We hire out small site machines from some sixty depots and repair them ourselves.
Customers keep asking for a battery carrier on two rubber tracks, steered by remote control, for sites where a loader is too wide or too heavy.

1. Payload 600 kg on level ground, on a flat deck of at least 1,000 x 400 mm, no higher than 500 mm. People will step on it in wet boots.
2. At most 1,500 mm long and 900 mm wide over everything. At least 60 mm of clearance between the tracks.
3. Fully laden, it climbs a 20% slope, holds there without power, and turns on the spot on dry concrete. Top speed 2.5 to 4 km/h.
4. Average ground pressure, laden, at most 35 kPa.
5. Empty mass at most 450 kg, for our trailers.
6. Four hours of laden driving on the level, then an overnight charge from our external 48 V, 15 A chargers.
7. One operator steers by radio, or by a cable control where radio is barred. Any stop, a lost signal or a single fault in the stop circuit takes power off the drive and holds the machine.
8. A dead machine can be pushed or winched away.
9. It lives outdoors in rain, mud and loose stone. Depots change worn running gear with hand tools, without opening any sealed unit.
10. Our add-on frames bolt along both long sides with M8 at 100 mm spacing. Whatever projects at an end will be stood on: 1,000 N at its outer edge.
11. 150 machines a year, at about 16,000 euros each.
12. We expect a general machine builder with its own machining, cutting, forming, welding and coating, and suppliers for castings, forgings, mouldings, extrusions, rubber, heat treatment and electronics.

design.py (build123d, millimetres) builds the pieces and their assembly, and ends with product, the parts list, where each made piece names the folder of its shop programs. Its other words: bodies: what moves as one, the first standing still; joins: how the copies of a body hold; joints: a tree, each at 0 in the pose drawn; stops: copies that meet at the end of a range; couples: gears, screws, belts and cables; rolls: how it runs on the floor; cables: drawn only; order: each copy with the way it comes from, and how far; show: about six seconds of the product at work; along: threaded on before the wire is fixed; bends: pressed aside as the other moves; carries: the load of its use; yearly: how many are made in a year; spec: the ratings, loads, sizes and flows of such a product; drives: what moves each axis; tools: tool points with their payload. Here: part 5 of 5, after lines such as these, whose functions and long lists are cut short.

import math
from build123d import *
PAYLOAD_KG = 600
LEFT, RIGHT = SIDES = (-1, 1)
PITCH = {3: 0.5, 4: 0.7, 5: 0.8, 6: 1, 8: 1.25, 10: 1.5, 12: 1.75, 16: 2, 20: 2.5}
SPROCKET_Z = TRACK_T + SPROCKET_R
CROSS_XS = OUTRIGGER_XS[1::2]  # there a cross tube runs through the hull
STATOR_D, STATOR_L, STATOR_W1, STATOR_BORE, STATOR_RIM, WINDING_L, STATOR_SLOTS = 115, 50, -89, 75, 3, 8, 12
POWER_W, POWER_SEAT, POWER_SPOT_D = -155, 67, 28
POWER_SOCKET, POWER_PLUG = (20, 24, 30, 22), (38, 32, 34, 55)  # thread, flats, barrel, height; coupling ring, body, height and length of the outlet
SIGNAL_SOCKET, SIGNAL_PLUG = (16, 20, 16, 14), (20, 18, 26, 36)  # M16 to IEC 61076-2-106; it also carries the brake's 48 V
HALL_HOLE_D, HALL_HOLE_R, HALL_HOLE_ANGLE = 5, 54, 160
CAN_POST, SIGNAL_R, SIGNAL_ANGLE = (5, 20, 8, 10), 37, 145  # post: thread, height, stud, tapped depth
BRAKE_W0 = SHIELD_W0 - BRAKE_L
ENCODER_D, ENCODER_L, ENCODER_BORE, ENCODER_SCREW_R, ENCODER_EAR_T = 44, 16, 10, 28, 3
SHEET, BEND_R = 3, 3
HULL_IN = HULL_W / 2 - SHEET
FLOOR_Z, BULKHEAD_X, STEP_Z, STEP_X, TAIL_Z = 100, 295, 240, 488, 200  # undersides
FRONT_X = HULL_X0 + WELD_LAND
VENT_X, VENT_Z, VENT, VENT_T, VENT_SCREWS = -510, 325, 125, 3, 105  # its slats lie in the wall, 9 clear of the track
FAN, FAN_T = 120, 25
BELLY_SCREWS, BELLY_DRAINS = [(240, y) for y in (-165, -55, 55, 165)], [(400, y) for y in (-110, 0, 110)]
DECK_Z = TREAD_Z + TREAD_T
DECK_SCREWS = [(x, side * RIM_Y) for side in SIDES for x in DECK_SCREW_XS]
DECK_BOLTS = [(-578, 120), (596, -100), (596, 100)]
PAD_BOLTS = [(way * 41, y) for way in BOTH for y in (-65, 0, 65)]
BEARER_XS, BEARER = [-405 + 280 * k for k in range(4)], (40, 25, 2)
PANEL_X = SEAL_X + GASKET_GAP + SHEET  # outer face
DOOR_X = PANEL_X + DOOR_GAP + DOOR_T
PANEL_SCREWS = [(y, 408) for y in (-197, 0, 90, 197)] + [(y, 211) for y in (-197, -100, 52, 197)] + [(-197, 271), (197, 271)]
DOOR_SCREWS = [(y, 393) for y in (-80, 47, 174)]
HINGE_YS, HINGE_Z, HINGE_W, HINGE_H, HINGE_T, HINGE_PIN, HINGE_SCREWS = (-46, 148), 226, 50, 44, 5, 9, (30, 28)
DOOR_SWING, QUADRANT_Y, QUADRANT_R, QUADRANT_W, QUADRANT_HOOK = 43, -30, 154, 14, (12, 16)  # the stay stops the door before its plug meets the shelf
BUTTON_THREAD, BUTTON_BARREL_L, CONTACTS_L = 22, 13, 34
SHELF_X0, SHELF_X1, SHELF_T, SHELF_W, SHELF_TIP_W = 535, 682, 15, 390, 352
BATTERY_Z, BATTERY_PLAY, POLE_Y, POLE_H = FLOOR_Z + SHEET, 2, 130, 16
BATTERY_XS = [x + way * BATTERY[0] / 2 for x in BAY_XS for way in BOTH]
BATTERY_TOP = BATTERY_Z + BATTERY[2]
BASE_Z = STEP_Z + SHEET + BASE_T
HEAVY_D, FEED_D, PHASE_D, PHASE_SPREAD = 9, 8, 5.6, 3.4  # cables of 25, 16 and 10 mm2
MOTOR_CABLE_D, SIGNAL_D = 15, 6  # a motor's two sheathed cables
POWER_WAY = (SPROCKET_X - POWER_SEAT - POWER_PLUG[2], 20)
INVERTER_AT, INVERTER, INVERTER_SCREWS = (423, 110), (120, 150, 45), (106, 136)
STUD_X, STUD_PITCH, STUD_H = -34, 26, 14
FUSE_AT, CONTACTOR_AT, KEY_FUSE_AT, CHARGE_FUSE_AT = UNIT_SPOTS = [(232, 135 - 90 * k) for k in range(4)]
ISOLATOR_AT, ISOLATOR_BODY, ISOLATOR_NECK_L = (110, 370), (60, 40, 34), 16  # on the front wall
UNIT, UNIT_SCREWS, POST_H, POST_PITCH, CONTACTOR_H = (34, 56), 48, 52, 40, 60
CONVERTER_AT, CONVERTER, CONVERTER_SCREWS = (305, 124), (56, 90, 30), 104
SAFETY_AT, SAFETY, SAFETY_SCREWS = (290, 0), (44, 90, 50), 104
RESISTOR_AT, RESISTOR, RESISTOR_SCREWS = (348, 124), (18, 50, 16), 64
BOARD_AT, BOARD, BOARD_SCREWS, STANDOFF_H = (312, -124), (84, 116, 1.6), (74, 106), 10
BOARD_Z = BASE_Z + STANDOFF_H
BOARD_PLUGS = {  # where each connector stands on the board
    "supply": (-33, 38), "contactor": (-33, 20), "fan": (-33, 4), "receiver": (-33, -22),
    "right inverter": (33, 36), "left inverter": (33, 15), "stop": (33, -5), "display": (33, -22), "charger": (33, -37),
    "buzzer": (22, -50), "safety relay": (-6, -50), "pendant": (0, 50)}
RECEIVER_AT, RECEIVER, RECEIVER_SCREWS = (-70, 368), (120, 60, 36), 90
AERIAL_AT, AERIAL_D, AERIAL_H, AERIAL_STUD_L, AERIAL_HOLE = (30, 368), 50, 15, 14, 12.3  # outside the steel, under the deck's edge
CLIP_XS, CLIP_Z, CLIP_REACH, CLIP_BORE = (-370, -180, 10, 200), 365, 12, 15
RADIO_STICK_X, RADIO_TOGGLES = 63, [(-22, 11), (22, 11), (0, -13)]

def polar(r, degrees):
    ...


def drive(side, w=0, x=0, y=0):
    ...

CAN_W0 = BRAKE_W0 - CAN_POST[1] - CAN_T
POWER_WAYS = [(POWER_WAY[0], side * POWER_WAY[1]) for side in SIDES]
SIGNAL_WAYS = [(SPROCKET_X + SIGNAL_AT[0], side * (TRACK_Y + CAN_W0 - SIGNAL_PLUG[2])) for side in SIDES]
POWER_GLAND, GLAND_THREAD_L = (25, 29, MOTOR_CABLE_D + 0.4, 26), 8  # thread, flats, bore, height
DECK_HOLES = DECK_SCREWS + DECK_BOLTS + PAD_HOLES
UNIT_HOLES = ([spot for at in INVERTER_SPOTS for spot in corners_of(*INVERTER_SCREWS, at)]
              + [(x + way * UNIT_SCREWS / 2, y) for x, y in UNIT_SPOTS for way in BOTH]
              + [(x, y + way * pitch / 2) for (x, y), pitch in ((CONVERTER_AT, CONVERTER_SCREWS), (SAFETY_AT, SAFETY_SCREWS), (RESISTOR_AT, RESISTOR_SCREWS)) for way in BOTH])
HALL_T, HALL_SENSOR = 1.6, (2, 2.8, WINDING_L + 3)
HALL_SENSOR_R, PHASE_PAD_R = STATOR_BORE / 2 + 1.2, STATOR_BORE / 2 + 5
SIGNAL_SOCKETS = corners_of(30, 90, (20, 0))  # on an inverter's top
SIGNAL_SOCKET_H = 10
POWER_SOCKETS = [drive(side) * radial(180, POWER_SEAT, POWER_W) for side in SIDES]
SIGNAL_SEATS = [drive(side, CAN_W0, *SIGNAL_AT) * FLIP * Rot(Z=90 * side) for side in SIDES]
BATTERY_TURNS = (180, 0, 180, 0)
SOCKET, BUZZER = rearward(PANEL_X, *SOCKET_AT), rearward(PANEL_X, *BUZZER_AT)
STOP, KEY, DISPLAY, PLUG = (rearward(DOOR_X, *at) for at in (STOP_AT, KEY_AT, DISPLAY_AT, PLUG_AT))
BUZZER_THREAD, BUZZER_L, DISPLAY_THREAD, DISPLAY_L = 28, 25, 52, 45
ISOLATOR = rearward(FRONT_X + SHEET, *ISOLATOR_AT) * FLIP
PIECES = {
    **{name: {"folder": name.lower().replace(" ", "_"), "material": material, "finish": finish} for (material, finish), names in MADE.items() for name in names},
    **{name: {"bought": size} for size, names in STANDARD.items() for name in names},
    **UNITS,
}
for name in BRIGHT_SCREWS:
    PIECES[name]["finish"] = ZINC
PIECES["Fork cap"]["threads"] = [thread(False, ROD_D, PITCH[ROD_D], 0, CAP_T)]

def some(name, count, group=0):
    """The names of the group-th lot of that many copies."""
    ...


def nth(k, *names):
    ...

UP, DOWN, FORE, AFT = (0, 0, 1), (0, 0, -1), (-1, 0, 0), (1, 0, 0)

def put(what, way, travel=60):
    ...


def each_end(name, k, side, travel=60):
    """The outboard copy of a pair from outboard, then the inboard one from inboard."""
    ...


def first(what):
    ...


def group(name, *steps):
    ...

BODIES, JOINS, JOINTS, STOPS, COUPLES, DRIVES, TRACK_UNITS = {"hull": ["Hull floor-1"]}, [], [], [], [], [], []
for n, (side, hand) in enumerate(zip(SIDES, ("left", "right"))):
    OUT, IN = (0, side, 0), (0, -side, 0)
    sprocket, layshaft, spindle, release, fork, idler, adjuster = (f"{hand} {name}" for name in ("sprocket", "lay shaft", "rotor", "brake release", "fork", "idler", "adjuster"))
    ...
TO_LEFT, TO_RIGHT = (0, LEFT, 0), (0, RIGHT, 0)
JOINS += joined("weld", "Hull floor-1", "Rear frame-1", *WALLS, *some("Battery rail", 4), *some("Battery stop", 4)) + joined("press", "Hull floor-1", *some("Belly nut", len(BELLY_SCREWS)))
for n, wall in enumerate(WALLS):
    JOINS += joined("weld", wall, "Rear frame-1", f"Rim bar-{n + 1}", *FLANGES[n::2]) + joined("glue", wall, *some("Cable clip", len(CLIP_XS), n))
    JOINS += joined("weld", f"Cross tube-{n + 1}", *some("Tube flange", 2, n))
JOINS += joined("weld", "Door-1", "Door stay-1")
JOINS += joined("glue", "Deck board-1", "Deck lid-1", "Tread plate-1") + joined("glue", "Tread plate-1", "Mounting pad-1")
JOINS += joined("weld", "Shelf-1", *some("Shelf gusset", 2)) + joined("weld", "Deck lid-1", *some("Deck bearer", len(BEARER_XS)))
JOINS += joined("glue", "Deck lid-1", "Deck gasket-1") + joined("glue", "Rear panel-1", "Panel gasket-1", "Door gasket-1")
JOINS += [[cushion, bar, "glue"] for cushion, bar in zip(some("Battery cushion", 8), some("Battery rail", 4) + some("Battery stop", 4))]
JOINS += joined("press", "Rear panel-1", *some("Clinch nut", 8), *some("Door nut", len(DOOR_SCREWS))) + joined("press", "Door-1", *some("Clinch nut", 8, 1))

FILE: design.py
JOINS += [["Rating plate-1", "Hull side-1", "glue"], ["Transmitter-1", "Tread plate-1", "rests"], ["Transmitter guard-1", "Tread plate-1", "rests"]]

DOOR_FITTINGS, DOOR_RINGS, DOOR_CONTACTS = nth(0, "Display", "Stop button", "Stop mushroom", "Key switch", "Switch key"), nth(0, "Display nut", "Stop nut", "Key nut"), nth(0, "Stop contacts", "Key contacts")
PENDANT, UNSCREWED = nth(0, "Pendant socket", "Pendant plug", "Pendant latch", "Latch grip"), 10 * 360 / PITCH[5]
BODIES["door"] = ["Door-1", "Door stay-1", *DOOR_FITTINGS, *DOOR_RINGS, *DOOR_CONTACTS, *PENDANT, *some("Pendant screw", 4), *some("Clinch nut", 8, 1), *some("Hinge upper leaf", 2), *some("Hinge screw", 4, 1)]
for k, (y, z) in enumerate(DOOR_SCREWS):
    screw = f"door screw {k + 1}"
    BODIES[screw] = nth(k, "Door screw")
    JOINTS.append({"name": screw, "type": "screw", "on": "hull", "moves": screw, "at": [DOOR_X, y, z], "axis": [1, 0, 0], "pitch": PITCH[5], "range": [0, UNSCREWED], "comes_out": True})
JOINTS.append({"name": "door", "type": "hinge", "on": "hull", "moves": "door", "at": [PANEL_X + HINGE_PIN, 0, HINGE_Z], "axis": [0, 1, 0], "range": [0, DOOR_SWING],
               "after": {joint["name"]: UNSCREWED for joint in JOINTS[-len(DOOR_SCREWS):]}, "holds_by": ["Door screw-2", "Door-1"]})
STOPS.append({"joint": "door", "at": DOOR_SWING, "between": ["Door stay-1", "Rear panel-1"]})

ORDER = [
    *[group(f"cross tube {k + 1}", first(nth(k, "Cross tube")), *each_end("Tube flange", k, LEFT)) for k in range(len(CROSS_XS))],
    first(["Hull floor-1"]), put(some("Belly nut", len(BELLY_SCREWS)) + some("Battery rail", 4) + some("Battery stop", 4), UP, 330), put(["Hull side-1"], TO_LEFT),
    *[put([f"@cross tube {k + 1}"], TO_RIGHT, 430) for k in range(len(CROSS_XS))], put(["Right hull side-1"], TO_RIGHT),
    put(["Rear frame-1"], AFT), put(some("Rim bar", 2), UP), put(["Rating plate-1"], TO_LEFT), put(some("Rating screw", 2), TO_LEFT),
    put(["Vent-1"], TO_LEFT), put(nth(0, "Vent mat", "Vent frame"), TO_RIGHT), put(["Fan-1"], TO_RIGHT), put(some("Fan screw", 4), TO_LEFT), put(some("Vent nut", 4), TO_RIGHT),
    put(["Vent-2"], TO_RIGHT), put(nth(1, "Vent mat", "Vent frame"), TO_LEFT), put(some("Vent screw", 4), TO_RIGHT), put(some("Vent nut", 4, 1), TO_LEFT),
    group("shelf", first(["Shelf-1"]), put(some("Shelf gusset", 2), DOWN)), put(["@shelf"], AFT, 60), put(some("Shelf bolt", 4), UP),
    put(some("Phase gland", 2), DOWN), put(some("Phase gland nut", 2) + some("Signal grommet", 2), UP), put(["Drain plug-1"], DOWN),
    *TRACK_UNITS,
    group("electrical plate", first(["Electrical plate-1"]), put([*some("Inverter", 2), "Main fuse-1", "Contactor-1", "Key fuse-1", "Charge fuse-1"], UP),
          put(["Converter-1", "Safety relay-1", "Precharge resistor-1"], UP),
          put(some("Unit screw", len(UNIT_HOLES)), UP), put(some("Standoff", 4), UP), put(["Interface board-1"], UP), put(some("Board screw", 4), UP)),
    put(["@electrical plate"], UP, 200), put(some("Plate screw", 4), DOWN),
    put(["Belly guard-1"], DOWN), put(some("Belly screw", len(BELLY_SCREWS)) + some("Gusset screw", 2), DOWN),
    put(["Isolator-1"], AFT), put(["Isolator nut-1"], FORE), put(["Isolator handle-1"], FORE), put(["Handle screw-1"], FORE), put(["Aerial-1"], FORE), put(["Aerial nut-1"], AFT),
    put(["Receiver-1"], AFT), put(some("Receiver screw", 2), FORE), put(some("Cable clip", len(CLIP_XS)), TO_RIGHT), put(some("Cable clip", len(CLIP_XS), 1), TO_LEFT),
    put(some("Battery cushion", 8), UP, 330), {"put": ["Battery-1"], "path": [[60, 0, 0], [0, 0, 330]]}, *[put([battery], UP, 330) for battery in some("Battery", 4)[1:]],
    put(some("Tie rod", 4), UP, 330), put(some("Battery clamp", 2), UP, 110), put(some("Tie rod nut", 4), UP),
    group("door", first(["Door-1"]), put(["Door stay-1"], FORE), put(some("Clinch nut", 8, 1), FORE), put(DOOR_FITTINGS, AFT), put(DOOR_RINGS, FORE), put(DOOR_CONTACTS, FORE),
          put(PENDANT, AFT), put(some("Pendant screw", 4), AFT, 90)),
    group("rear panel", first(["Rear panel-1"]), put(some("Clinch nut", 8) + some("Door nut", len(DOOR_SCREWS)), FORE),
          put(["Panel gasket-1"], FORE), put(some("Panel spacer", len(PANEL_SCREWS)), FORE), put(["Door gasket-1"], AFT), put(some("Door spacer", len(DOOR_SCREWS)), AFT),
          put(["Buzzer-1"], AFT), put(["Buzzer nut-1"], FORE), put(["@door"], AFT, 140), put(some("Hinge lower leaf", 2) + some("Hinge upper leaf", 2), AFT),
          put(some("Hinge screw", 8), AFT), put(some("Door screw", len(DOOR_SCREWS)), AFT),
          put(["Charging socket-1", "Socket lid-1", "Socket lever-1"], AFT), put(some("Socket screw", 4), AFT)),
    put(["@rear panel"], AFT, 150), put(some("Panel screw", len(PANEL_SCREWS)), AFT),
    group("deck", first(["Deck lid-1"]), put(some("Deck bearer", len(BEARER_XS)), DOWN), put(["Deck gasket-1"], DOWN), put(["Deck board-1"], UP), put(["Tread plate-1"], UP), put(["Mounting pad-1"], UP),
          put(some("Deck washer", len(DECK_HOLES))[len(DECK_SCREWS):], UP), put(some("Deck bolt", len(DECK_BOLTS)) + some("Pad bolt", len(PAD_BOLTS)), UP), put(some("Deck nut", len(DECK_BOLTS) + len(PAD_BOLTS)), DOWN)),
    put(["@deck"], UP), put(some("Deck washer", len(DECK_SCREWS)), UP), put(some("Deck screw", len(DECK_SCREWS)), UP),
    put(["Transmitter-1", "Transmitter guard-1", *some("Transmitter toggle", len(RADIO_TOGGLES))], UP),
]


# ================================================================ cables
def cable(d, colour, *corners):
    """A cable through the hull, straight from corner to corner and bent round each."""
    points = [Vector(corner) for corner in corners]
    legs = [b - a for a, b in zip(points, points[1:])]
    ways = [leg.normalized() for leg in legs]
    reach = [0, *[math.tan(math.radians(a.get_angle(b)) / 2) for a, b in zip(ways, ways[1:])], 0]
    room = [0.99 * leg.length / (a + b) if a + b else math.inf for leg, a, b in zip(legs, reach, reach[1:])]
    stations = [(points[0], ways[0])]
    for k in range(1, len(legs)):
        radius = min(5 * d, room[k - 1], room[k])
        start, end = points[k] - ways[k - 1] * radius * reach[k], points[k] + ways[k] * radius * reach[k]
        stations += [(start, ways[k - 1])] * ((start - stations[-1][0]).length > 2) + [(end, ways[k])] * ((end - points[-1]).length > 2)
    stations.append((points[-1], ways[-1]))
    return {"d": d, "finish": f"{colour} rubber", "through": [["hull", [round(v, 2) for v in at], [round(v, 4) for v in way]] for at, way in stations]}


def over(d, colour, start, height, end, *via):
    """Up from one terminal, across at that height, and down onto another."""
    return cable(d, colour, start, (*start[:2], height), *[(*spot, height) for spot in via], (*end[:2], height), end)


def to_panel(d, colour, start, height, fitting, depth, shift=0):
    """Up from a terminal, back over the inverters, and down to the rear of a panel fitting."""
    end = (fitting * Pos(shift, 0, -depth)).position
    return cable(d, colour, start, (*start[:2], height), (LOOP_XS[1], end.Y, height), (LOOP_XS[1], end.Y, end.Z), end)


def to_door(d, colour, start, height, fitting, depth, shift=0):
    """The same, with a hanging loop that lets the door open."""
    end = (fitting * Pos(shift, 0, -depth)).position
    lead = cable(d, colour, start, (*start[:2], height), (LOOP_XS[0], end.Y, height), *[(x, end.Y, LOOP_Z) for x in LOOP_XS], (LOOP_XS[1], end.Y, end.Z), end)
    lead["through"][-1][0] = "door"
    return lead


def pole(k, plus):
    return BATTERY_XS[k], POLE_Y * (1 if plus == (BATTERY_TURNS[k] == 0) else -1), BATTERY_TOP + POLE_H


def post(at, way):
    return at[0], at[1] + way * POST_PITCH / 2, BASE_Z + POST_H


def isolator_post(way):
    return (ISOLATOR * Pos(way * POST_PITCH / 2, 0, -POST_H)).position


def stud(side, k):
    return INVERTER_AT[0] + STUD_X, side * INVERTER_AT[1] + (k - 2) * STUD_PITCH, BASE_Z + INVERTER[2] + STUD_H


def socket(side, rear, outboard):
    x, y = SIGNAL_SOCKETS[2 * rear + (outboard == (side > 0))]
    return INVERTER_AT[0] + x, side * INVERTER_AT[1] + y, BASE_Z + INVERTER[2] + SIGNAL_SOCKET_H


def plug(name, x=0, y=0):
    """The top of a connector on the board; x and y pick one pin of two."""
    return BOARD_AT[0] + BOARD_PLUGS[name][0] + 1.25 * x, BOARD_AT[1] + BOARD_PLUGS[name][1] + 1.25 * y, BOARD_Z + BOARD[2] + PLUG_H


def terminal(at, size, x, way):
    """On top of a footed unit, near one end."""
    return at[0] + x, at[1] + way * (size[1] / 2 - 9), BASE_Z + size[2]


def converter(x, way):
    return terminal(CONVERTER_AT, CONVERTER, x, way)


def in_motor(side, r, w, degrees=180):
    return drive(side, w, *polar(r, degrees)).position


def spare_turn(side, r, w):
    """A turn of lead round the encoder, which lets the brake cover stand clear of the brake while its socket is wired."""
    return [in_motor(side, r, w, SIGNAL_ANGLE + degrees) for degrees in range(60, 360, 30)]


def outlet(seat, angled_plug):
    return (seat * Pos(angled_plug[3], 0, angled_plug[2])).position


def phase(side, k):
    """One of three cores: in the motor from its connection board to the socket, and in the hull from the sheath's end to its stud."""
    across, along = polar(PHASE_SPREAD, 120 * k + 150)
    pad = drive(side, HALL_W - PHASE_D / 2, -PHASE_PAD_R, 2.5 * side * across).position
    pin = drive(side, POWER_W + along, GLAND_THREAD_L - POWER_SEAT, side * across).position
    start, colour = (POWER_WAY[0] - across, side * (POWER_WAY[1] + along), STEP_Z + GLAND_THREAD_L), ("blue", "yellow", "green")[k]
    return cable(PHASE_D, colour, pad, pin), over(PHASE_D, colour, start, LOW_Z + 7 * k, stud(side, k + 1))


def motor_cable(seat, x, y):
    """From the power plug, inboard and up through the gland in the floor."""
    lead = cable(MOTOR_CABLE_D, "black", outlet(seat, POWER_PLUG), (x, y, SPROCKET_Z), (x, y, STEP_Z - POWER_GLAND[3]))
    lead["through"].append(["hull", [x, y, STEP_Z + GLAND_THREAD_L], list(UP)])
    return lead


LOW_Z, HIGH_Z, LOOP_XS, LOOP_Z, WALL_Y = 342, 380, (490, 522), 247, HULL_IN - CLIP_REACH
PAIR, PLUG_H = (("red", -1), ("black", 1)), 2
CONTACTS_DEPTH, HALL_W = BUTTON_BARREL_L + CONTACTS_L, STATOR_W1 - STATOR_L - WINDING_L - HALL_T

# Supply rails; none is joined to the hull
#   48 V traction: four 12 V 115 Ah batteries in series, 75 A rated and 140 A peak; 25 mm2, plus through the 150 A fuse and the contactor, minus
#     through the isolator, then 16 mm2 to each inverter. The charging socket feeds 15 A in through the 25 A fuse and the main fuse, in 4 mm2.
#   48 V key: from behind the main fuse through the 10 A fuse and the key switch to the inverters' logic and the converter, 2.5 A, in 1.5 mm2.
#     A link in the charger's plug bridges the key switch, so the fan runs whenever the batteries are on charge.
#   48 V precharge: from the 10 A fuse through the safety relay's third contact and 47 ohm to the contactor's output, 1 A for a second.
#   12 V: from the converter, 10 A, to the interface board, which fuses it for safety relay and contactor coil (0.9 A), and for receiver, display, fan and buzzer (0.7 A).
# Loads
#   Each motor: its own inverter, through the power plug and a sheathed cable of 3 x 10 mm2 (35 A rated, 80 A peak).
#   Each brake (0.5 A), its release switch, encoder, Hall board and thermistor: the same inverter's brake output and sensor inputs, through the M16 plug
#     and one screened cable. An inverter doesn't drive while its brake is released by hand.
#   Receiver, pendant, inverters and display share the CAN bus through the board. The transmitter runs on a battery of its own.
#   Fan and buzzer: outputs of the board.
# Stop circuit
#   Each of the safety relay's two channels runs out to the pendant socket, and comes back through one of the stop button's two contacts. In between, the
#     bridging plug leads it through one of the receiver's stop contacts, and feeds the receiver; the pendant leads it through its own stop instead, so it
#     drives without the radio. A pilot link in the charger's plug drops the board's relay, which feeds the safety relay.
#   The safety relay closes only on the start button of transmitter or pendant, and only if the contactor's mirror contact shows it open. It then feeds the
#     precharge, the inverters' safe-torque-off inputs and the contactor's coil, whose other end the left inverter switches once both links are charged.
#     So any stop, a lost radio link or a fault in one channel takes the power off the motors and lets the brakes close.
CABLES = [
    *[over(HEAVY_D, "black", pole(k, True), HIGH_Z, pole(k + 1, False)) for k in range(3)],
    over(HEAVY_D, "red", pole(3, True), HIGH_Z, post(FUSE_AT, 1)),
    over(HEAVY_D, "red", post(FUSE_AT, -1), LOW_Z, post(CONTACTOR_AT, 1)),
    over(FEED_D, "red", post(CONTACTOR_AT, -1), HIGH_Z - 14, stud(LEFT, 0)),
    over(FEED_D, "red", post(CONTACTOR_AT, -1), HIGH_Z - 24, stud(RIGHT, 0)),
    cable(HEAVY_D, "black", pole(0, False), (*pole(0, False)[:2], ISOLATOR_AT[1]), isolator_post(1)),
    cable(HEAVY_D, "black", isolator_post(-1), isolator_post(-1) + (50, 0, 0), (CLIP_XS[0] - 40, WALL_Y, CLIP_Z), (stud(RIGHT, 4)[0] - 90, WALL_Y, CLIP_Z), (*stud(RIGHT, 4)[:2], CLIP_Z), stud(RIGHT, 4)),
    over(FEED_D, "black", stud(RIGHT, 4), HIGH_Z, stud(LEFT, 4)),
    *[core for side in SIDES for k in range(3) for core in phase(side, k)],
    *[motor_cable(seat, *way) for seat, way in zip(POWER_SOCKETS, POWER_WAYS)],
    over(3, "red", post(KEY_FUSE_AT, -1), LOW_Z - 8, terminal(SAFETY_AT, SAFETY, -12, 1)),
    over(3, "red", terminal(SAFETY_AT, SAFETY, 12, 1), LOW_Z - 20, terminal(RESISTOR_AT, RESISTOR, 0, -1)),
    over(3, "red", terminal(RESISTOR_AT, RESISTOR, 0, 1), LOW_Z + 4, post(CONTACTOR_AT, -1)),
    over(7, "grey", plug("safety relay"), LOW_Z - 4, terminal(SAFETY_AT, SAFETY, 0, -1)),
    to_panel(3, "red", post(KEY_FUSE_AT, -1), HIGH_Z + 4, SOCKET, 26, 22),
    to_panel(3, "orange", converter(10, 1), HIGH_Z - 3, SOCKET, 26, -22),
    over(4, "red", post(KEY_FUSE_AT, 1), LOW_Z - 8, post(CHARGE_FUSE_AT, 1)),
    to_panel(4, "red", post(CHARGE_FUSE_AT, -1), HIGH_Z + 8, SOCKET, 26, 13),
    to_panel(4, "black", stud(LEFT, 4), HIGH_Z, SOCKET, 26, -13),
    over(4, "red", post(CONTACTOR_AT, 1), LOW_Z + 8, post(KEY_FUSE_AT, 1)),
    to_door(3, "red", post(KEY_FUSE_AT, -1), HIGH_Z + 8, KEY, CONTACTS_DEPTH, -5),
    to_door(3, "orange", converter(10, 1), HIGH_Z - 8, KEY, CONTACTS_DEPTH, 5),
    over(3, "black", converter(-10, 1), LOW_Z - 8, stud(RIGHT, 4)),
    over(3, "orange", converter(10, 1), LOW_Z - 14, socket(RIGHT, 1, True)),
    over(3, "orange", socket(RIGHT, 1, True), LOW_Z, socket(LEFT, 1, True), (INVERTER_AT[0] + 55, 0)),
    over(5, "grey", converter(0, -1), LOW_Z - 20, plug("supply")),
    over(4, "grey", plug("contactor"), LOW_Z - 10, (*CONTACTOR_AT, BASE_Z + CONTACTOR_H)),
    *[over(5, "grey", plug(f"{hand} inverter"), LOW_Z - 10, socket(side, 1, False), (INVERTER_AT[0] - 30, side * 12)) for side, hand in zip(SIDES, ("left", "right"))],
    to_door(4, "grey", plug("stop"), HIGH_Z - 6, STOP, CONTACTS_DEPTH, 5),
    to_door(5, "grey", plug("display"), HIGH_Z + 4, DISPLAY, DISPLAY_L),
    to_panel(4, "grey", plug("charger"), HIGH_Z - 10, SOCKET, 26),
    *[to_panel(2, colour, plug("buzzer", way, 0), HIGH_Z - 6, BUZZER, BUZZER_L, 5 * way) for colour, way in PAIR],
    to_door(5, "grey", plug("pendant"), HIGH_Z - 14, PLUG, 14),
    *[cable(2, colour, plug("fan", 0, way), (*plug("fan", 0, way)[:2], CLIP_Z - 4), (CLIP_XS[-1] + 40, 1.2 * way - WALL_Y, CLIP_Z - 4), (VENT_X + FAN / 2, 1.2 * way - WALL_Y, CLIP_Z - 4))
      for colour, way in PAIR],
    cable(6, "grey", plug("receiver"), (*plug("receiver")[:2], CLIP_Z + 2), (CLIP_XS[-1] + 40, -WALL_Y, CLIP_Z + 2), (CLIP_XS[0] - 20, -WALL_Y, CLIP_Z + 2),
          (CLIP_XS[0] - 40, RECEIVER_AT[0], RECEIVER_AT[1] + 20), (FRONT_X + SHEET + RECEIVER[2], RECEIVER_AT[0], RECEIVER_AT[1] + 20)),
    cable(3, "black", (FRONT_X + AERIAL_STUD_L, *AERIAL_AT), (FRONT_X + 2 * AERIAL_STUD_L, *AERIAL_AT), (FRONT_X + 2 * AERIAL_STUD_L, RECEIVER_AT[0] + RECEIVER[0] / 2, AERIAL_AT[1])),
]
for side, seat, (x, y) in zip(SIDES, SIGNAL_SEATS, SIGNAL_WAYS):
    pins, end, across = in_motor(side, SIGNAL_R, CAN_W0 + GLAND_THREAD_L, SIGNAL_ANGLE), socket(side, 0, False), BRAKE_W0 - 7
    under_pins = in_motor(side, SIGNAL_R, across, SIGNAL_ANGLE)
    CABLES += [
        cable(SIGNAL_D, "grey", outlet(seat, SIGNAL_PLUG), (x, y, LOW_Z + 6), (*end[:2], LOW_Z + 6), end),
        cable(2, "grey", in_motor(side, HALL_HOLE_R - 1, HALL_W, HALL_HOLE_ANGLE), in_motor(side, HALL_HOLE_R, across, HALL_HOLE_ANGLE),
              *spare_turn(side, SIGNAL_R + 1, across), under_pins, pins),
        cable(2, "grey", in_motor(side, ENCODER_D / 2, across, SIGNAL_ANGLE + 30), *spare_turn(side, SIGNAL_R - 3, across), under_pins, pins),
        cable(2, "grey", *[in_motor(side, SIGNAL_R - 1, w, SIGNAL_ANGLE + 30) for w in (BRAKE_W0, across)], *spare_turn(side, SIGNAL_R - 1, across), under_pins, pins)]

product = {
    "name": "Radio-controlled tracked carrier, 600 kg",
    "yearly": 150,
    "pieces": PIECES,
    "bodies": BODIES,
    "joins": JOINS,
    "joints": JOINTS,
    "stops": STOPS,
    "couples": COUPLES,
    "bends": [nth(n, "Release boot", "Release lever") for n in range(2)],
    "drives": DRIVES,
    "rolls": {"along": [-1, 0, 0], "wheels": [["left road wheel 4", "Road wheel-7"]], "driven_by": "left road wheel 4"},
    "tools": [{"on": "Tread plate-1", "at": [0, 0, DECK_Z], "payload_kg": PAYLOAD_KG}],
    "cables": CABLES,
    "order": ORDER,
    "show": [
        {"move": {"left sprocket": 360, "right sprocket": 360}, "seconds": 2.5},
        {"move": {"left sprocket": -180, "right sprocket": -180}, "seconds": 3}],
    "carries": [{"on": ["Tread plate-1"], "newtons": round(PAYLOAD_KG * 9.81)}],
    "spec": {"grams": 350000, "volts": 48, "watts": 3000,
             "loads": [{"on": "Shelf-1", "newtons": 1000, "way": [0, 0, -1], "at": [SHELF_X1 - 10, 0, TAIL_Z]}]},
}
